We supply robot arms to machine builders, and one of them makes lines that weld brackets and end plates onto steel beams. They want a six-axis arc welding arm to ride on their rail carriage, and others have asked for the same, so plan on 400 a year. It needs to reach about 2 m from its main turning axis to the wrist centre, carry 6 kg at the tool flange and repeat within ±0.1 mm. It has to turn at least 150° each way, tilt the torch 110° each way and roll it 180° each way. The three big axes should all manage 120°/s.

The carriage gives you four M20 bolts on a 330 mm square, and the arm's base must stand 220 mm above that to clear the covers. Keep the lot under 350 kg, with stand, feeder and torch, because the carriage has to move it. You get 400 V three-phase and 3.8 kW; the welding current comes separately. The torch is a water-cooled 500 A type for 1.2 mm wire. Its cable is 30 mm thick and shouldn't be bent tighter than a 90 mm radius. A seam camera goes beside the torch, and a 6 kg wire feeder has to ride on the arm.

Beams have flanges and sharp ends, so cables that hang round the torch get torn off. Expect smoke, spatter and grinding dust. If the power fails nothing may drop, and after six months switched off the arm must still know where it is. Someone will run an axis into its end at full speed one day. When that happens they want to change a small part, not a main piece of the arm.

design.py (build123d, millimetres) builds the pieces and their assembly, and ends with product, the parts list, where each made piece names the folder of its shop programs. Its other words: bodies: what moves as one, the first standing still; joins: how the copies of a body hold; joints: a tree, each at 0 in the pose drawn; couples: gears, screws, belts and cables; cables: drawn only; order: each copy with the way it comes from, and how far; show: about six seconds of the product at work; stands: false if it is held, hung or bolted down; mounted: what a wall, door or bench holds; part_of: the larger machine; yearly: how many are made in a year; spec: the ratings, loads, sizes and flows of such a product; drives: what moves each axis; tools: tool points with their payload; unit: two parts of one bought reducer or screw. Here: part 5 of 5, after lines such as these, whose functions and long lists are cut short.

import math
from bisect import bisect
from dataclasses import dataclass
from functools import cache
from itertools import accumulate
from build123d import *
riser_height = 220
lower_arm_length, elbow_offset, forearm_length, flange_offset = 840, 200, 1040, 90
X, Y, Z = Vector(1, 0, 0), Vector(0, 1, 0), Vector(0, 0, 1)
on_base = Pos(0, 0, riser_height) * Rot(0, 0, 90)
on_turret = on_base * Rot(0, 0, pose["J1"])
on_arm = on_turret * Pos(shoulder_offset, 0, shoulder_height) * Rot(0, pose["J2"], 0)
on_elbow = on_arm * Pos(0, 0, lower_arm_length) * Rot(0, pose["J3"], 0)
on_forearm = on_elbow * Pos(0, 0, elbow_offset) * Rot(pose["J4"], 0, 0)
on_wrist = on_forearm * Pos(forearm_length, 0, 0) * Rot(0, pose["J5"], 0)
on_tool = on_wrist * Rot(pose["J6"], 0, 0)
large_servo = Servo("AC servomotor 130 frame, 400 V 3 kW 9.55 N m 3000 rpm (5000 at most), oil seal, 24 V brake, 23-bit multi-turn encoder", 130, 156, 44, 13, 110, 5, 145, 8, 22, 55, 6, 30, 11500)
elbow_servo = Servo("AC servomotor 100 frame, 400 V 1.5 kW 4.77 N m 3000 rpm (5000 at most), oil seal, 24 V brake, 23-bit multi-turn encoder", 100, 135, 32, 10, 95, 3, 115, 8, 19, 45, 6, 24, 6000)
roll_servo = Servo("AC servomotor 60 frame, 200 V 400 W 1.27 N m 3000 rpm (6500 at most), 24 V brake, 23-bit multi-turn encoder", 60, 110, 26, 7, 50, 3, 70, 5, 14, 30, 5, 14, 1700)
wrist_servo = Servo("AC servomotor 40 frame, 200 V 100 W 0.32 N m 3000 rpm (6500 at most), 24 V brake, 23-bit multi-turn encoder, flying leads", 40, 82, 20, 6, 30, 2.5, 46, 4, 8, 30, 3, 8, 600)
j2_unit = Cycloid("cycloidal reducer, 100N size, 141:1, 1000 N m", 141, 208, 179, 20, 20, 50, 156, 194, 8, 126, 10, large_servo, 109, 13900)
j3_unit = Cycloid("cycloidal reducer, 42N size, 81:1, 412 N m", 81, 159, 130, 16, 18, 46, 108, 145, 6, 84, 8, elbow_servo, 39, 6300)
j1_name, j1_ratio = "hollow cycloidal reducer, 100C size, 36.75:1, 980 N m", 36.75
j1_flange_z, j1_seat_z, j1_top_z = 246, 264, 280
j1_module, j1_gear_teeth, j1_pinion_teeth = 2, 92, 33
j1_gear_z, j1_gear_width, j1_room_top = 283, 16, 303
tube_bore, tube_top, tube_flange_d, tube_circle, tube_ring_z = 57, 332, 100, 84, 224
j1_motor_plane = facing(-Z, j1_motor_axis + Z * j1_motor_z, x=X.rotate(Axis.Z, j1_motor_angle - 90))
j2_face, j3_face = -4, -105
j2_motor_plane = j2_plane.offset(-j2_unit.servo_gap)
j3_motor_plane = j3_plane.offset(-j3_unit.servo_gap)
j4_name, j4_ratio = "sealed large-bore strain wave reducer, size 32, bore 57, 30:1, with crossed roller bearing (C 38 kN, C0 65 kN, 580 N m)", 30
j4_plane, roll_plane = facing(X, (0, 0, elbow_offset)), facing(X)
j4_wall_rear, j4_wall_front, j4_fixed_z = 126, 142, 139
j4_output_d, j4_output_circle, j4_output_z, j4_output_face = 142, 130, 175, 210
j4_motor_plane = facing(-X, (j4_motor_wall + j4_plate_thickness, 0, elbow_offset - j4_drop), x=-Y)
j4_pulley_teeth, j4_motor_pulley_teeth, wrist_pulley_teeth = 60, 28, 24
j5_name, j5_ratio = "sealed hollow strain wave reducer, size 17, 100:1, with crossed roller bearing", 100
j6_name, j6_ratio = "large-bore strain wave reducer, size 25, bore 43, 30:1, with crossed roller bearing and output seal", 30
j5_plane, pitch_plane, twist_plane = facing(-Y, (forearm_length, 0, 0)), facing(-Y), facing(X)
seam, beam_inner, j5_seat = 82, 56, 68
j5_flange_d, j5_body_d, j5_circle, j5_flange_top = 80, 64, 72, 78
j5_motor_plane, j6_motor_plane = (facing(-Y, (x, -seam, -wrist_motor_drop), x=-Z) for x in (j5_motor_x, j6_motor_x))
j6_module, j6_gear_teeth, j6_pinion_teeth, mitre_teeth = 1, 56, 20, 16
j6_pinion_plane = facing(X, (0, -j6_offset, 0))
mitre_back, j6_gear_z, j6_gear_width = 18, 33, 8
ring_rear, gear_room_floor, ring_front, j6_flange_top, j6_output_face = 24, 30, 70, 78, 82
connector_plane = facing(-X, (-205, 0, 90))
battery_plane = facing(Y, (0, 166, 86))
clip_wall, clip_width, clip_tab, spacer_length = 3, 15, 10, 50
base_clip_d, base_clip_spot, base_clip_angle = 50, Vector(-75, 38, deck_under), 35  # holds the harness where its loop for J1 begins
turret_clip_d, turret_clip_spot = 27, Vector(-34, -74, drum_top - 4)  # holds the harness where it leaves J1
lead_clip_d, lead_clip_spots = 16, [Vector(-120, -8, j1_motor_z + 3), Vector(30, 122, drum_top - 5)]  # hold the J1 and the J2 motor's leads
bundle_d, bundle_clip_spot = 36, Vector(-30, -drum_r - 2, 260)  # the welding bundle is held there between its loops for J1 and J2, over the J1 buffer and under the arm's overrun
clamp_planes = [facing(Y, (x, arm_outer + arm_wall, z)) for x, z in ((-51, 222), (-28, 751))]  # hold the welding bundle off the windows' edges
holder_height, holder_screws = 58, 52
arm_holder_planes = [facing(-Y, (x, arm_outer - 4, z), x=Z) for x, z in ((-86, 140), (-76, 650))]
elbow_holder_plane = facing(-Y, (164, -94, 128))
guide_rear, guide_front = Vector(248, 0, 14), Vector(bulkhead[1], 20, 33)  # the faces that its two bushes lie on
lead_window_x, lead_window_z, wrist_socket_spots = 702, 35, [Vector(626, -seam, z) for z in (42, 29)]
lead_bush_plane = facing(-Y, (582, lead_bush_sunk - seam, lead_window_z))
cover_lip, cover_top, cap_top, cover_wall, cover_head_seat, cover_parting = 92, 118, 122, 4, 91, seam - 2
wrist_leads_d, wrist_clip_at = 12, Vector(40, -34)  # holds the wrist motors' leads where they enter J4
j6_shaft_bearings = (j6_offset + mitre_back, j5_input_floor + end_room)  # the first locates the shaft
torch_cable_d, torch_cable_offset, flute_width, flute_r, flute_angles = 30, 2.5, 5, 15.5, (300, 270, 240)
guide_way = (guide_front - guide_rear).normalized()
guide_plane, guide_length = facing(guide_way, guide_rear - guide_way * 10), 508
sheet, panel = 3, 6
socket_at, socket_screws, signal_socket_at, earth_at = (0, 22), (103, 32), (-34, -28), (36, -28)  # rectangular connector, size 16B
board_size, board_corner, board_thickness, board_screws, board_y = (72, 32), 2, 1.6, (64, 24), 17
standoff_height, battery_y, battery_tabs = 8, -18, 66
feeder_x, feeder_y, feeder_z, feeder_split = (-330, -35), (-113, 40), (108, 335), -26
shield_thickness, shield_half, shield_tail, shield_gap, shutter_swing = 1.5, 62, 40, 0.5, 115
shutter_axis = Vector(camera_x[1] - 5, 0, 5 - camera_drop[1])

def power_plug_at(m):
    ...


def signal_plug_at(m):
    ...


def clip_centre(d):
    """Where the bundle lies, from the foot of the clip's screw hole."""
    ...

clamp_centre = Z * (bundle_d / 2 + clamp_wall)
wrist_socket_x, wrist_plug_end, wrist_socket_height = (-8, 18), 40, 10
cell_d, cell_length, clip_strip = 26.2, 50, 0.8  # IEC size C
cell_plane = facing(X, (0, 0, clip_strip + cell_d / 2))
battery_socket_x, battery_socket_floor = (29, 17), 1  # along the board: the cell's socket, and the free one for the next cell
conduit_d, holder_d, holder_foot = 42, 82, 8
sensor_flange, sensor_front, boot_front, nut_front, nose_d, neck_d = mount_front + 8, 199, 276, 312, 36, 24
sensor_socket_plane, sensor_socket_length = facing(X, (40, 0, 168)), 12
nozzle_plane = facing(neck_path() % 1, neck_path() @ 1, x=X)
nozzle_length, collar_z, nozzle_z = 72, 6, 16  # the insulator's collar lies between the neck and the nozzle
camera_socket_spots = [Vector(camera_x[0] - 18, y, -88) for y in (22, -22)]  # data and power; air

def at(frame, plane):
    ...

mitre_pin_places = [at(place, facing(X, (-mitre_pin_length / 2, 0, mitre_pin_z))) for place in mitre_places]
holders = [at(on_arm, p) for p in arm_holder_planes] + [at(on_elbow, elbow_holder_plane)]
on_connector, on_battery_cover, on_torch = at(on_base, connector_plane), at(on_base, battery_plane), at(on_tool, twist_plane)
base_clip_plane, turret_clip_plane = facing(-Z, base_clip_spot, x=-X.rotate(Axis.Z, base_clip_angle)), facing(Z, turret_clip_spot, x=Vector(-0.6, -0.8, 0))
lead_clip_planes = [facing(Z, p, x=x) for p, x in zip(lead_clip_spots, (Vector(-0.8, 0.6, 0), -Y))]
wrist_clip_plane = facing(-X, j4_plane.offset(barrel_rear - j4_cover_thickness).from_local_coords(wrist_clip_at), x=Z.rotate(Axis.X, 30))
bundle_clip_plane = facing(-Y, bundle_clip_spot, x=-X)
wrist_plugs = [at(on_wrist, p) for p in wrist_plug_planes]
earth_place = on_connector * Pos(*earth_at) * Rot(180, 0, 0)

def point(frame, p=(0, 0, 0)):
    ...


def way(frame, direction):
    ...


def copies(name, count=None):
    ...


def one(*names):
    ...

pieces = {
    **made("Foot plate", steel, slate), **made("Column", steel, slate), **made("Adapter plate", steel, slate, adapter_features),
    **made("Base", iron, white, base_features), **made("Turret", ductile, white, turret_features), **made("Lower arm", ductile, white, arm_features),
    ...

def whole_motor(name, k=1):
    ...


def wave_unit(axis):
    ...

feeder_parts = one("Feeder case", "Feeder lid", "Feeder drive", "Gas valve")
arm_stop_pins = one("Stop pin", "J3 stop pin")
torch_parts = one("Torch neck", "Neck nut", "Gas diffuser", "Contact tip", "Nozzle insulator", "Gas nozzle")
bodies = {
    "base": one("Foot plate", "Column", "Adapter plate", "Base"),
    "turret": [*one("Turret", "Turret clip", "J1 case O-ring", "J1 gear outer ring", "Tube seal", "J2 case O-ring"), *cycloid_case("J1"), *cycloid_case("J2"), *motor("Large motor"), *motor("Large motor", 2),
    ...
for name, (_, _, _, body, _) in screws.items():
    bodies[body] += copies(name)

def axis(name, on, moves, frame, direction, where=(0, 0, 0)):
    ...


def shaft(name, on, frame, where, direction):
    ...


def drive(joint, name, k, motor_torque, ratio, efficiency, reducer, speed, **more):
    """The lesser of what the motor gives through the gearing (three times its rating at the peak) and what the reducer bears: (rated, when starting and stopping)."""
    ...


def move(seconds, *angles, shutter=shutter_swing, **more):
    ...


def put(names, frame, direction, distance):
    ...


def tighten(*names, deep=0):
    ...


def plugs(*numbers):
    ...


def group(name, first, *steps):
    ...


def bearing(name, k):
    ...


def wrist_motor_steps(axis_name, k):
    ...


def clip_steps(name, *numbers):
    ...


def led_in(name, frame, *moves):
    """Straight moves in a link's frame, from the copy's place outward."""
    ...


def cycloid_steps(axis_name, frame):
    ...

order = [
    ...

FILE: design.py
    group("wrist", ["Wrist body-1"], put("Wrist dowel", on_wrist, -Y, 15), put("Wrist seal", on_wrist, X, 50), *(put(bearing("Pinion", k), on_wrist, X, 60) for k in (1, 2)),
          put("Pinion retainer", on_wrist, X, 45), *tighten("Retainer screw", deep=ring_front - gear_room_floor), put("J6 pinion", on_wrist, X, 70),
          led_in("Mitre gear-2", on_wrist, (-11.5, 0, 0), (0, 40, 0)), put("Mitre pin-2", mitre_pin_places[1], Z, 25), put("@J6 reducer", on_wrist, X, 45), *tighten("J6 reducer screw"),
          put("Wrist sleeve O-ring", on_wrist, X, 5), put("@tool flange", on_wrist, X, 70), *tighten("Tool flange screw"),
          *(put(f"Wrist grease plug-{k + 1}", place, Z, 10) for k, place in enumerate(wrist_plugs))),
    group("J6 shaft", ["J6 shaft-1"], put(bearing("Shaft", 1), on_wrist, Y, 20), put("Mitre gear-1", on_wrist, Y, 15), put("Mitre pin-1", mitre_pin_places[0], Z, 15)),
    group("J5 reducer", wave_unit("J5"), put("@J6 shaft", on_wrist, Y, 70), put(bearing("Shaft", 2), on_wrist, -Y, 30), put("J5 pulley", on_wrist, -Y, 40), *tighten("J5 pulley set screw"),
          put("J6 shaft key", on_wrist, X, 5), put("Wrist pulley-3", on_wrist, -Y, 20), *tighten("J6 pulley set screw")),
    group("guide plate", ["Guide plate-1"], put("Guide bush-1", on_forearm, X, 10)),
    group("J4 reducer", wave_unit("J4"), put("J4 sleeve", on_forearm, X, 140), *tighten("J4 sleeve screw"), put(copies("Guide spacer", 2), on_forearm, X, 5), put("@guide plate", on_forearm, X, 5), *tighten("Guide plate screw")),
    group("J4 motor", whole_motor("J4 motor"), put("J4 motor plate", on_elbow, -X, 35), *tighten("J4 motor screw"), put("J4 motor pulley", on_elbow, -X, 35), *tighten("J4 set screw")),
    *wrist_motor_steps("J5", 1)[:1], *wrist_motor_steps("J6", 2)[:1],

    group("forearm", ["Forearm-1"], put("Guide bush-2", on_forearm, X, 110), put("Guide tube", on_forearm, guide_way, guide_length + 80), put("@J4 reducer", on_forearm, -X, 50), *tighten("J4 output screw"),
          put("@J5 reducer", on_forearm, -Y, 50), *tighten("J5 reducer screw"), put("@wrist", on_forearm, Y, 30), *tighten("Wrist screw"), put("Sealing cap", on_forearm, Y, 10),
          *wrist_motor_steps("J5", 1)[1:], *wrist_motor_steps("J6", 2)[1:], {"put": ["J5 belt-1"], "in_place": "wound"}, {"put": ["J6 belt-1"], "in_place": "wound"}, *tighten("Motor plate screw")),
    group("elbow", ["Elbow housing-1"], *cycloid_steps("J3", on_elbow), put("J3 motor O-ring", on_elbow, Y, 90), put(whole_motor("J3 motor"), on_elbow, Y, 140), *tighten("J3 motor screw"), *plugs(6)),
    put("@elbow", on_arm, Y, 60), *tighten("J3 output screw"), *plugs(5),
    put("@forearm", on_elbow, X, 140), *tighten("J4 reducer screw"), put("@J4 motor", on_elbow, X, 110), {"put": ["J4 belt-1"], "in_place": "wound"},
    put("J4 pulley", on_elbow, -X, 50), *tighten("J4 pulley screw", "J4 plate screw"), put("Belt cover", on_elbow, Y, 10), *tighten("Belt cover screw"),
    group("J4 cover", ["J4 cover-1"], put("J4 dust seal", on_elbow, -X, 10)), put("@J4 cover", on_elbow, -X, 20), *tighten("J4 cover screw"), *clip_steps("Wrist lead", 4),
    put("Lead bush", on_forearm, -Y, 25), put(copies("Wrist motor socket", 2), on_forearm, -Y, 30), *tighten("Wrist socket screw"), put(copies("Wrist motor plug", 2), on_forearm, X, 12),
    put("Side cover", on_forearm, -Y, 40), *tighten("Side cover screw", deep=cover_top - cover_head_seat),
    *(put([f"Conduit holder-{k + 1}", f"Holder catch-{k + 1}"], place, Z, 20) for k, place in enumerate(holders)), *tighten("Arm holder screw", "Elbow holder screw"),

    group("connector plate", ["Connector plate-1"], put("Power socket", on_connector, Z, 30), *tighten("Power socket screw"), put("Encoder socket", on_connector, Z, 20), *tighten("Encoder socket screw"),
          put("Earth washer", on_connector, Z, 5), *tighten("Earth screw"), put("Earth lug", earth_place, Z, 12), put("Earth nut", earth_place, Z, 12)),
    put("@connector plate", on_connector, Z, 30), *tighten("Connector plate screw"), put("Power plug", on_connector, Z, 20), put("Encoder plug", on_connector, Z, 20),
    group("battery board", ["Battery board-1"], put(copies("Battery socket", 2), on_battery_cover, -Z, 10)),
    group("battery cover", ["Battery cover-1"], put(copies("Stand-off", 4), on_battery_cover, Z, 12), put("@battery board", on_battery_cover, -Z, 10), *tighten("Board screw"),
          put("Battery clip", on_battery_cover, -Z, 20), *tighten("Battery screw"), put("Battery", on_battery_cover, -Z, 30)),
    put("@battery cover", on_battery_cover, Z, 40), *tighten("Battery cover screw"),

    group("feeder", feeder_parts, *tighten("Feeder floor screw", "Feeder lid screw")),
    put("Feeder bracket", on_elbow, Z, 20), *tighten("Bracket screw"), put("Feeder insulator", on_elbow, Z, 20), put("@feeder", on_elbow, Z, 30),
    put(copies("Insulating bush", 4), on_elbow, -Z, 10), put(copies("Feeder washer", 4), on_elbow, -Z, 5), *tighten("Feeder screw"),
    group("torch mount", ["Torch mount-1"], put("Torch dowel", on_tool, X, 12), put(["Camera dowel-1", "Camera diamond pin-1"], on_tool, -Z, 12)),
    put("@torch mount", on_tool, X, 15), put("Collision sensor", on_tool, X, 15), *tighten("Torch screw"), put("Torch boot", on_tool, X, 100), put(torch_parts[:2], on_tool, X, 30),
    *(put(part, at(on_torch, nozzle_plane), Z, 65) for part in torch_parts[2:]),
    group("camera", ["Camera arm-1"], put(["Camera dowel-2", "Camera diamond pin-2"], on_tool, -Z, 12), put(one("Seam camera", "Shutter shaft"), on_tool, -Z, 10), *tighten("Camera screw"),
          put("Spatter shield", on_tool, X, 10), *tighten("Shield screw")),
    put("@camera", on_tool, -Z, 20), *tighten("Camera arm screw")]

frames = {"base": on_base, "turret": on_turret, "lower arm": on_arm, "elbow": on_elbow, "forearm": on_forearm, "wrist": on_wrist, "tool": on_tool}


def route(body, *stations):
    """Stations (place, heading) in a link's frame."""
    return [(body, Vector(point(frames[body], place)), Vector(way(frames[body], heading))) for place, heading in stations]


def strand(stations, radius, degrees):
    """The way of one lead that lies off the middle of a bundle, without twist."""
    out, offset = [], None
    for body, place, heading in stations:
        offset = heading.cross(Vector(way(on_base, Y))).normalized().rotate(Axis((0, 0, 0), heading), degrees) if offset is None else (offset - heading * offset.dot(heading)).normalized()
        out.append((body, place + offset * radius, heading))
    return out


def cable(d, finish, *stretches):
    return {"d": d, "finish": finish, "through": [[body, list(place), list(heading)] for stretch in stretches for body, place, heading in stretch]}


def plugged(body, plane, m, power, heading=None):
    return route(body, (plane.from_local_coords(power_plug_at(m) if power else signal_plug_at(m)), heading or plane.y_dir))


def from_socket(power, k):
    """The start of motor k's lead, behind its socket in the base."""
    place = (socket_at[0] + 12 * (k - 2.5), socket_at[1], panel - 22) if power else (*list(Vector(*signal_socket_at) + Vector(7, 0).rotate(Axis.Z, 60 * k))[:2], panel - 14)
    return route("base", (connector_plane.from_local_coords(place), X))


def through_clip(body, plane, d, sense=1, spacer=spacer_length):
    return route(body, (plane.offset(spacer).from_local_coords(clip_centre(d)), plane.x_dir * sense))


def wrist_lead(k, power):
    """From the lead bush to the socket of J5 (k = 0) or J6."""
    z = wrist_socket_spots[k].Z + (2.8 if power else -2.8)
    return route("forearm", *(((x, -seam - wrist_socket_height / 2, z), X) for x in (lead_bush_plane.origin.X + 20, wrist_socket_spots[k].X + wrist_socket_x[0])))


def flying_lead(k, power):
    """From the plug of J5 (k = 0) or J6, in through the front window, to the motor."""
    z, plane = wrist_socket_spots[k].Z + (2.8 if power else -2.8), (j5_motor_plane, j6_motor_plane)[k]
    x, y = plane.origin.X - 54, -27 if power else -10
    return [*route("forearm", ((wrist_socket_spots[k].X + wrist_plug_end, -seam - wrist_socket_height / 2, z), X), ((lead_window_x + 8, -67, z - 1), (0.1, 1, 0)),
                   ((680 - 30 * k, -36 if power else -26, z - 8), (-1, 0.2, -0.1)), ((x, y, 10 if power else 4), (-0.1, 0.4 * (not power), -1))), *plugged("forearm", plane, wrist_servo, power)]


def camera_lead(k):
    """Lead k of three: from its sleeve through J4 and the guide tube, in a loop beside the wrist that takes up J5 and J6, and through its flute."""
    turn = lambda r, first, step: Vector(0, r, 0).rotate(Axis.X, first + step * k)
    return [*route("elbow", (Vector(46, -36, elbow_offset - 4) + turn(3, 0, 120), (0.75, 0.65, -0.1)), (Vector(90, 0, elbow_offset) + turn(20, 195, 14), X)),
            *route("forearm", (X * 205 + turn(20, 195, 14), X), (guide_rear + turn(18, 215, 15), guide_way), (guide_front + X * 8 + turn(18, 255, 15), guide_way),
                   ((890, 36 + 2 * k, 22 + 5 * k), (1, 0.4, 0)), ((968 + 5 * k, 78 - 3 * k, 22 + 4 * k), (1, 0, 0))),
            *route("tool", *((Vector(x, flute_r, 0).rotate(Axis.X, flute_angles[k]), X) for x in (ring_rear, flange_offset - 6)))]


# The harness coils once in the base before it rises through the tube, and J1's twist spreads over loop and tube
j1_loop = route("base", ((-10, 67, 97), (0.55, 0.7, -0.45)), ((48, 80, 58), (0.8, -0.45, -0.35)), ((77, 16, 60), (-0.2, -0.9, 0.4)), ((31, -14, 106), (-0.7, 0.1, 0.7)))
j1_way = through_clip("base", base_clip_plane, base_clip_d, -1) + j1_loop + route("base", ((0, 0, 172), Z), ((0, 0, 250), Z)) + route("turret", ((0, 0, tube_top + 3), Z))
j1_way_of = lambda k: strand(j1_way, 20 if k < 4 else 9.5, 90 * k + 20 if k < 4 else 45 * k)
sleeve_way = (route("turret", ((-30, -26, 381), (-0.6, -0.7, 0.35))) + through_clip("turret", turret_clip_plane, turret_clip_d)
              + route("turret", ((-125, -112, 345), (-0.7, -0.45, -0.55)), ((-185, -205, 308), (0, -1, 0)), ((-125, -275, 365), (0.7, -0.2, 0.7))))  # the loop for J2 passes under the arm
conduit_way = (route("lower arm", *((p.origin - Y * holder_height + Z * z, Z) for p, z in zip((arm_holder_planes[0], *arm_holder_planes, arm_holder_planes[1]), (-20, 20, -20, 20))), ((-25, -305, 812), (0.75, -0.05, 0.65)))
               + route("elbow", ((55, -235, 95), (0.7, 0.65, 0.3)), *((elbow_holder_plane.origin - Y * holder_height + X * x, X) for x in (-18, 22))))
upper_way = lambda k: strand(j1_way + sleeve_way + conduit_way, 9.5, 45 * k)
under_elbow = route("elbow", ((275, -105, 70), (0.35, 0.6, -0.7)))
# The wrist motors' leads are rated for 360 degrees of twist a metre. They lie free for 635 mm, from the clip to the bush, and bow in the forearm: J4 asks 270 a metre
wrist_way = (route("elbow", ((262, -40, -22), (-0.5, 0.8, -0.3)), ((135, 92, 5), (-0.85, 0.25, 0.45)), ((35, 61, 94), (-0.5, -0.4, 0.75))) + through_clip("elbow", wrist_clip_plane, wrist_leads_d)
             + route("elbow", ((64, -5, elbow_offset - 18), X))
             + route("forearm", ((206, 0, -17.5), X), ((guide_rear.X, 0, -24), (1, 0, -0.25)), ((350, -4, -46), (1, -0.1, 0)), ((455, -28, -10), (0.8, -0.05, 0.6)), ((538, -21, 31), (1, 0, 0.2)),
                     *((lead_bush_plane.offset(z).origin, -Y) for z in (-6, 0))))
j1_lead = lambda k: strand(route("turret", ((-55, -12, 388), (-1, 0, 0.5))) + through_clip("turret", lead_clip_planes[0], lead_clip_d), 3.8, 180 * k)
j2_lead = lambda k: strand(route("turret", ((-2, 54, 379), (0.2, 1, -0.15))) + through_clip("turret", lead_clip_planes[1], lead_clip_d, -1), 3.8, 180 * k)
# The camera's sleeve rises outside the lower arm and crosses above its sweep, clear of the gap between the arm and the feeder
camera_sleeve_way = route("elbow", ((-124, -241, 73), (-1, 0, 0.2)), ((-215, -238, 144), (-0.35, 0.2, 0.9)), ((-200, -184, 214), (0.65, 0.6, 0.45)), ((-110, -144, 238), (1, 0.2, 0.1)),
                          ((-10, -112, 226), (0.75, 0.6, -0.25)), ((46, -36, elbow_offset - 4), (0.5, 0.85, -0.15)))
spare_way = route("lower arm", ((-122, -272, 20), (-0.15, 0, 1)), ((-135, -272, 140), Z), ((-111, -278, 420), (0.04, 0, 1)), ((-118, -278, 560), (-0.15, 0, 1)), ((-138, -276, 650), (-0.25, 0, 1)),
                  ((-186, -272, 694), -X), ((-232, -270, 620), -Z), ((-158, -272, 462), (0.35, 0, -0.95)), ((-138, -274, 330), (0.03, 0, -1)))
in_clamp = lambda k: (clamp_planes[k].from_local_coords(clamp_centre), Z)
mount_window = lambda s, z: route("tool", ((flange_offset + 22, 28 * s, z), (0.6, s, 0)))
black, servo_orange = "black rubber", "#f0641e rubber"

# Supply, from the cabinet, which is left out; its two-channel stop circuit takes the torque off all six drives and drops the brakes:
#   drive outputs 1 to 3, 400 V three-phase, 17 A, 17 A and 10 A peak: power plug, then 4 x 1.5 mm2 to the J1, J2 and J3 motors
#   drive outputs 4 to 6, 200 V three-phase, 8 A, 3 A and 3 A peak: power plug, then 4 x 0.75 mm2 to the J4 motor and 4 x 0.5 mm2 to the J5 and J6 motors' sockets under the side cover
#   brakes, 24 V from each drive's brake output, 0.9 A (J1, J2), 0.7 A (J3), 0.3 A (J4 to J6): one pair in each motor's power lead
#   encoders, 5 V 0.15 A each from their drives, with the serial pair: encoder plug, then one screened lead to each encoder
#   encoder backup, 3.6 V 0.1 mA each: battery, battery board, one pair to the encoder socket for each axis
#   protective earth: power socket to the lug under the earth nut, and the fourth core of each motor's lead to its housing
#   welding current 500 A, gas, water, feeder motor 24 V 3.5 A, its encoder and gas valve: from the power source, in the sleeved bundle through the lower arm
#   collision switch, 24 V 20 mA, normally closed, into the cabinet's stop input; camera, 24 V 0.4 A with data; its air, for purge and shutter:
#     in the bundle to the elbow, in a sleeve past the feeder, then beside the torch cable through J4 and J6, and out of the torch mount's windows
cables = [
    cable(9, servo_orange, from_socket(True, 0), j1_way_of(0), j1_lead(0), route("turret", ((-182, 96, 419), (-0.85, 0.55, 0)), ((-203, 233, 440), (0.9, 0.25, 0.35))), plugged("turret", j1_motor_plane, large_servo, True)),
    cable(6, black, from_socket(False, 0), j1_way_of(1), j1_lead(1), route("turret", ((-178, 89, 448), (-0.5, 0.8, 0.35)), ((-176, 208, 510), (0.85, 0, 0.5))), plugged("turret", j1_motor_plane, large_servo, False)),
    cable(9, servo_orange, from_socket(True, 1), j1_way_of(2), j2_lead(0), route("turret", ((30, 182, 317), (0.7, 0.5, -0.5))), plugged("turret", j2_motor_plane, large_servo, True)),
    cable(7, servo_orange, from_socket(False, 1), j1_way_of(3), j2_lead(1), route("turret", ((60, 200, 352), (0.6, 0.55, -0.6)), ((98, 245, 309), (0.35, 0.95, 0))), plugged("turret", j2_motor_plane, large_servo, False)),
    cable(7, black, from_socket(True, 2), upper_way(4), under_elbow, route("elbow", ((215, -20, -75), (-0.75, 0.35, -0.55)), ((50, 31, -128), -X)), plugged("elbow", j3_motor_plane, elbow_servo, True)),
    cable(5, black, from_socket(False, 2), upper_way(5), under_elbow, route("elbow", ((225, 0, -62), (-0.7, 0.5, -0.5)), ((50, 85, -112), -X)), plugged("elbow", j3_motor_plane, elbow_servo, False)),
    cable(6, black, from_socket(True, 3), upper_way(6), under_elbow, route("elbow", ((262, -30, -8), (-0.75, 0.6, -0.3))), plugged("elbow", j4_motor_plane, roll_servo, True)),
    cable(5, black, from_socket(False, 3), upper_way(7), under_elbow, route("elbow", ((292, -42, 2), (-0.4, 0.8, -0.4))), plugged("elbow", j4_motor_plane, roll_servo, False)),
    *(cable(4 + power, black, from_socket(power, 4 + k), upper_way(9 + 2 * k - power), under_elbow, strand(wrist_way, 3.3, 180 * k + 90 * power), wrist_lead(k, power)) for k in (0, 1) for power in (True, False)),
    *(cable(4 + power, black, flying_lead(k, power)) for k in (0, 1) for power in (True, False)),
    cable(wrist_leads_d, "#2c2f33 fabric", wrist_way),  # braided sleeve round the wrist motors' leads
    cable(32, "#c9cacb rubber", sleeve_way[2:], conduit_way[:1]),  # leather sleeve round the upper harness
    cable(conduit_d, "#2c2f33 plastic", conduit_way),  # corrugated conduit round it
    cable(30, "#c9cacb rubber", conduit_way[-1:], under_elbow),  # leather sleeve where it leaves the conduit
    cable(12, black, sleeve_way[-2:], spare_way[:-1]), cable(22, "black plastic", spare_way[-2:]),  # the arm's own feeder lead, not used with this feeder, and its capped plug, tied back to the conduit
    *(cable(1.5, colour, route("base", (battery_plane.from_local_coords((s * cell_length / 2, battery_y, -cell_plane.origin.Z)), X * s), (battery_plane.from_local_coords((s * 33, -8, -30)), (0, -0.6, -0.8)),  # battery, plus and minus
                               (battery_plane.from_local_coords((22 + 6 * s, 9, -38)), (0.5 - 0.5 * s, 0, -0.6)), (battery_plane.from_local_coords((battery_socket_x[0], board_y - 1.25 * s, -6.6 - battery_socket_floor)), Y))) for s, colour in ((-1, "red rubber"), (1, black))),
    cable(4, black, route("base", (battery_plane.from_local_coords((-6, board_y, -6.6)), -Y), ((-40, 85, 66), (-0.7, -0.7, 0)), ((-130, 38, 62), -X), (connector_plane.from_local_coords((*signal_socket_at, panel - 14)), -X))),  # encoder backup
    cable(3, "#9ab52a rubber", route("base", (connector_plane.from_local_coords((36, socket_at[1] - 10, panel - 22)), X), (connector_plane.from_local_coords((18, -6, -40)), (0, -0.7, 0.7)),
                                  (connector_plane.from_local_coords((3, -24, -18)), (-0.95, 0, 0.3)), (connector_plane.from_local_coords((earth_at[0] - 16, earth_at[1], -3)), Y))),  # earth
    cable(22, "#3a3f42 rubber", route("base", (connector_plane.from_local_coords((*socket_at, panel + 122)), -X), ((-430, -10, -10), -Z), ((-330, -120, 12 - riser_height), (0.35, -1, 0)))),  # power from the cabinet
    cable(12, "#27494a rubber", route("base", (connector_plane.from_local_coords((*signal_socket_at, panel + 66)), -X), ((-345, -62, 20), -Z), ((-270, -215, 7 - riser_height), (0.4, -1, 0)))),  # encoders to the cabinet
    cable(bundle_d, "#1b1c1f fabric",  # welding bundle: the loop for J1 lies on the floor, that for J2 hangs at the hub, that for J3 free behind the feeder, where the arm lifts it beyond -47 degrees
          route("base", *(((x, y, 19 - riser_height), heading) for x, y, heading in ((60, 330, -X), (-145, 455, (-0.75, 0.65, 0)), (-385, 465, (-0.75, -0.65, 0)), (-415, 275, (0.4, -0.9, 0)))),
                ((-365, 95, -120), (0.05, -0.45, 0.9)), ((-368, 133, 58), (0.05, 0.75, 0.65)), ((-226, 280, 164), (0.85, 0.1, 0.55))),
          route("turret", ((-168, -188, 272), (0.7, 0.45, 0.55))), through_clip("turret", bundle_clip_plane, bundle_d, -1, 0), route("turret", ((125, -242, 248), (0.5, -0.85, -0.1)), ((172, -345, 304), (0.1, -0.5, 0.85))),
          route("lower arm", ((15, -312, 40), (-0.6, 0.75, 0.3)), ((-38, -208, 121), (-0.25, 0.4, 0.9)), in_clamp(0), ((-56, -185, 500), (0.05, 0, 1)), in_clamp(1), ((-21, -229, 872), (-0.3, -0.5, 0.85))),
          route("elbow", ((-124, -241, 73), (-0.95, 0.25, 0.1)), ((-240, -175, -20), (-0.3, 0.4, -0.85)), ((-330, -95, -85), (-0.75, 0.65, 0)), ((-440, -15, 40), (-0.3, 0.3, 0.9)), ((feeder_x[0] - 22, 10, 146), X))),
    cable(7, black, route("base", ((-600, 215, 4 - riser_height), (0, -0.5, 0.1)), ((-600, 200, 400), Z), ((-480, 20, 1100), (0.35, -0.3, 0.85))), route("elbow", ((feeder_x[0] - 26, 0, elbow_offset), X))),  # wire liner from the spool
    cable(torch_cable_d, "#33383f rubber", route("elbow", ((feeder_x[1] + 14, 0, elbow_offset), X), ((86, 0, elbow_offset + 4), X)),  # torch cable; its bow beside the beam takes up J5: R 90 from -84 to 98 degrees, R 45 at the least
          route("forearm", ((200, 0, 8), (1, 0, 0.1)), (guide_rear + Z * 2 + guide_way * 20, guide_way), (guide_front + Z * 2 + X * 8, guide_way), ((865, 6, 75), (0.85, -0.15, 0.5)), ((978, -1, 80), (0.9, 0, -0.45))),
          route("tool", *(((x, 0, torch_cable_offset), X) for x in (ring_rear, flange_offset)), ((170, 0, 0), X))),
    cable(12, "#1b1c1f fabric", camera_sleeve_way),  # sleeve round the next three
    *(cable(4, "#d9dadc rubber", strand(camera_sleeve_way[:-1], 3, 120 * k), camera_lead(k), mount_window(s, -6),  # camera data and power; air
            route("tool", ((136, 72 * s, -45), (0.3, 0.1 * s, -1)), ((160, 50 * s, -100), (0.8, -0.6 * s, -0.1)), (spot, X))) for k, s, spot in zip((0, 2), (1, -1), camera_socket_spots)),
    cable(4, black, strand(camera_sleeve_way[:-1], 3, 120), camera_lead(1), mount_window(1, 2),  # collision switch
          route("tool", ((142, 74, 0), (1, 0.3, 0)), (twist_plane.from_local_coords(sensor_socket_plane.offset(sensor_socket_length).origin), -Y))),
    *(cable(8, colour, route("elbow", ((feeder_x[1] + 20, y, 140), X), ((22, y - 26, 168), (0.4, -0.2, 0.9)), ((58, -13, elbow_offset + y / 2), (0.8, 0.5, 0.3)))) for y, colour in ((-12, "red rubber"), (16, "#2a7fb8 rubber")))]  # torch water

product = {
    "name": "Six-axis hollow-wrist arc welding robot, 2 m reach",
    "yearly": 400,
    "part_of": "beam welding line, on whose rail carriage the riser stands",
    "stands": False,
    "mounted": ["Foot plate-1"],
    "pieces": pieces,
    "bodies": bodies,
    "joins": [
        ["Column-1", "Foot plate-1", "weld"], ["Column-1", "Adapter plate-1", "weld"],  # MAG fillets, all round
        *([dowel, "Adapter plate-1", "press"] for dowel in one("Base dowel", "Base diamond pin")), ["Tool dowel-1", "Tool flange-1", "press"], ["Wrist dowel-1", "Wrist body-1", "press"], ["Torch dowel-1", "Torch mount-1", "press"],
        *([f"Camera {pin}-{k}", host, "press"] for k, host in ((1, "Torch mount-1"), (2, "Camera arm-1")) for pin in ("dowel", "diamond pin")),
        ["J2 case dowel-1", "Turret-1", "press"], ["J3 case dowel-1", "Elbow housing-1", "press"],
        *([post, "Battery cover-1", "press"] for post in copies("Stand-off", 4)),
        *([socket, "Battery board-1", "glue"] for socket in copies("Battery socket", 2)),  # by their solder
        ["Power plug-1", "Power socket-1", "press"], *([f"Wrist motor plug-{k}", f"Wrist motor socket-{k}", "press"] for k in (1, 2)),  # levers and latches lock them
        ["Battery-1", "Battery clip-1", "clamp"], ["Tube liner-1", "Cable tube-1", "snap"],
        ["J1 stop pin-1", "Base-1", "glue"], ["Buffer-3", "J1 stop pin-1", "press"], *([pin, "Lower arm-1", "press"] for pin in arm_stop_pins), *([f"Buffer-{k}", pin, "press"] for k, pin in enumerate(arm_stop_pins, 1)),
        ["Guide bush-1", "Guide plate-1", "press"], ["Lead bush-1", "Forearm-1", "press"], ["Guide bush-2", "Forearm-1", "press"], *(["Guide tube-1", bush, "press"] for bush in copies("Guide bush", 2)),
        ["Tube seal-1", "Turret-1", "press"], ["J4 dust seal-1", "J4 cover-1", "press"], ["Wrist seal-1", "Wrist body-1", "press"],
        # dowels, stop pins and bearing rings have light standard fits (m6 in H7, N7 seats, k5 shafts); pins also take retaining compound
        # each bearing is pressed by one ring; the other slides home, on retaining compound
        ["J1 gear inner ring-1", "J1 gear-1", "press"], ["J1 gear outer ring-1", "Turret-1", "glue"],
        *([ring, "J6 shaft-1", "press"] for ring in copies("Shaft inner ring", 2)), ["Shaft outer ring-1", "J5 flexspline-1", "glue"], ["Shaft outer ring-2", "J5 wave generator-1", "glue"],
        *([ring, "Wrist body-1", "press"] for ring in copies("Pinion outer ring", 2)), *([ring, "J6 pinion-1", "glue"] for ring in copies("Pinion inner ring", 2)),
        *(join for k, seat in enumerate(one("J6 shaft", "J6 pinion"), 1) for join in ([f"Mitre pin-{k}", seat, "press"], [f"Mitre pin-{k}", f"Mitre gear-{k}", "press"], [f"Mitre gear-{k}", seat, "glue"])),
        ["Wrist sleeve-1", "Tool flange-1", "press"], ["Wrist liner-1", "Wrist sleeve-1", "press"],
        ["J6 gear-1", "J6 wave generator-1", "press"], ["Sealing cap-1", "Wrist body-1", "press"], ["Torch boot-1", "Collision sensor-1", "press"]],
    "joints": [  # the ranges are the controller's; J1, J2 and J3 have buffers just beyond them
        axis("J1", "base", "turret", on_turret, Z, (0, 0, j1_seat_z)), axis("J2", "turret", "lower arm", on_arm, Y, (0, j2_face, 0)), axis("J3", "lower arm", "elbow", on_elbow, Y, (0, j3_face, 0)),
        axis("J4", "elbow", "forearm", on_forearm, X, (j4_output_z, 0, 0)), axis("J5", "forearm", "wrist", on_wrist, Y, (0, -beam_inner - 4, 0)), axis("J6", "wrist", "tool", on_tool, X, (ring_front, 0, 0)),
        {"name": "Shutter", "type": "hinge", "on": "tool", "moves": "shutter", "at": point(on_tool, shutter_axis), "axis": way(on_tool, Y), "range": [0, shutter_swing]},
        shaft("J1 gear", "turret", on_turret, (0, 0, j1_room_top + 5), Z), shaft("J1 rotor", "turret", on_turret, j1_motor_plane.origin, Z),
        shaft("J2 rotor", "turret", on_turret, j2_motor_plane.origin, Y), shaft("J3 rotor", "elbow", on_elbow, j3_motor_plane.origin, Y),
        shaft("J4 input", "elbow", on_elbow, j4_plane.offset(j4_wall_front).origin, X), shaft("J4 rotor", "elbow", on_elbow, j4_motor_plane.origin, X),
        shaft("J5 input", "forearm", on_forearm, j5_plane.offset(j5_flange_top).origin, Y), shaft("J5 rotor", "forearm", on_forearm, j5_motor_plane.origin, Y),
        shaft("J6 input", "wrist", on_wrist, (56, 0, 0), X), shaft("J6 pinion", "wrist", on_wrist, j6_pinion_plane.offset(mitre_back + 5).origin, X),
        shaft("J6 shaft", "wrist", on_wrist, (0, -j6_shaft_bearings[0] - 2, 0), Y), shaft("J6 rotor", "forearm", on_forearm, j6_motor_plane.origin, Y)],
    "couples": [
        {"follows": "J1 gear", "drive": "J1", "ratio": j1_ratio, "between": one("J1 reducer input", "J1 reducer carrier"), "unit": True},
        {"follows": "J1 rotor", "drive": "J1 gear", "ratio": -j1_gear_teeth / j1_pinion_teeth, "between": one("J1 pinion", "J1 gear")},
        {"follows": "J2 rotor", "drive": "J2", "ratio": j2_unit.ratio, "between": one("J2 reducer input", "J2 reducer output"), "unit": True},
        {"follows": "J3 rotor", "drive": "J3", "ratio": -j3_unit.ratio, "between": one("J3 reducer input", "J3 reducer output"), "unit": True},
        {"follows": "J4 input", "drive": "J4", "ratio": -j4_ratio, "between": one("J4 wave generator", "J4 flexspline"), "unit": True},
        {"follows": "J4 rotor", "drive": "J4 input", "between": one("J4 motor pulley", "J4 pulley"), "belt": "J4 belt-1"},
        {"follows": "J5 input", "drive": "J5", "ratio": -j5_ratio, "between": one("J5 wave generator", "J5 flexspline"), "unit": True},
        {"follows": "J5 rotor", "drive": "J5 input", "between": one("Wrist pulley", "J5 pulley"), "belt": "J5 belt-1"},
        {"follows": "J6 input", "drive": "J6", "ratio": -j6_ratio, "between": one("J6 wave generator", "J6 flexspline"), "unit": True},
        {"follows": "J6 pinion", "drive": "J6 input", "ratio": -j6_gear_teeth / j6_pinion_teeth, "between": one("J6 pinion", "J6 gear")},
        {"follows": "J6 shaft", "drive": "J6 pinion", "ratio": 1, "between": copies("Mitre gear", 2)},
        {"follows": "J6 rotor", "drive": "J6 shaft", "between": ["Wrist pulley-2", "Wrist pulley-3"], "belt": "J6 belt-1"}],
    "drives": [
        drive("J1", "Large motor", 1, 9.55, j1_ratio * j1_gear_teeth / j1_pinion_teeth, 0.8, (980, 2450), 172), drive("J2", "Large motor", 2, 9.55, j2_unit.ratio, 0.8, (1000, 2500), 135),
        drive("J3", "J3 motor", 1, 4.77, j3_unit.ratio, 0.8, (412, 1029), 201), drive("J4", "J4 motor", 1, 1.27, j4_ratio * j4_pulley_teeth / j4_motor_pulley_teeth, 0.65, (54, 100), 430),
        drive("J5", "Wrist motor", 1, 0.32, j5_ratio, 0.7, (24, 54), 300), drive("J6", "Wrist motor", 2, 0.32, j6_ratio * j6_gear_teeth / j6_pinion_teeth, 0.5, (27, 50), 427, **{"with": "J5"}),
        {"joint": "Shutter", "by": one("Seam camera", "Shutter shaft"), "rated": 0.1, "peak": 0.1, "speed": 360}],
    "tools": [{"on": "Tool flange-1", "at": point(on_tool, (flange_offset, 0, 0)), "payload_kg": 6}],
    "order": order,
    "cables": cables,
    "show": [
        move(1.2, 10, -22, -18, -16, -10, 140, shutter=0), move(1.3, 49.9, -10.8, -1, -34.5, -39.4, -64.2), move(0.5, 49.9, -5.2, 1, -38.9, -46.5, -59.1),
        move(0.7, 44.1, -9.3, 6.7, -37.1, -49.5, -65.9, steady=True), move(0.7, 37.6, -12.5, 11.2, -33.7, -52, -75, steady=True), move(0.7, 30.6, -14.9, 14.2, -28.4, -53.9, -86.5, steady=True),
        move(0.5, 28, -20, 8, -25, -45, -80), move(1, 0, 0, 0, 0, 0, 0, shutter=0)],
    "spec": {"grams": 300000, "volts": 400, "watts": 3800,
             "flows": [{"of": "shielding gas", "bar": 0.1, "in": point(on_torch, (0, 0, nut_front)), "out": point(at(on_torch, nozzle_plane), (0, 6, nozzle_length - 4)), "bore": 1.5}]},
}
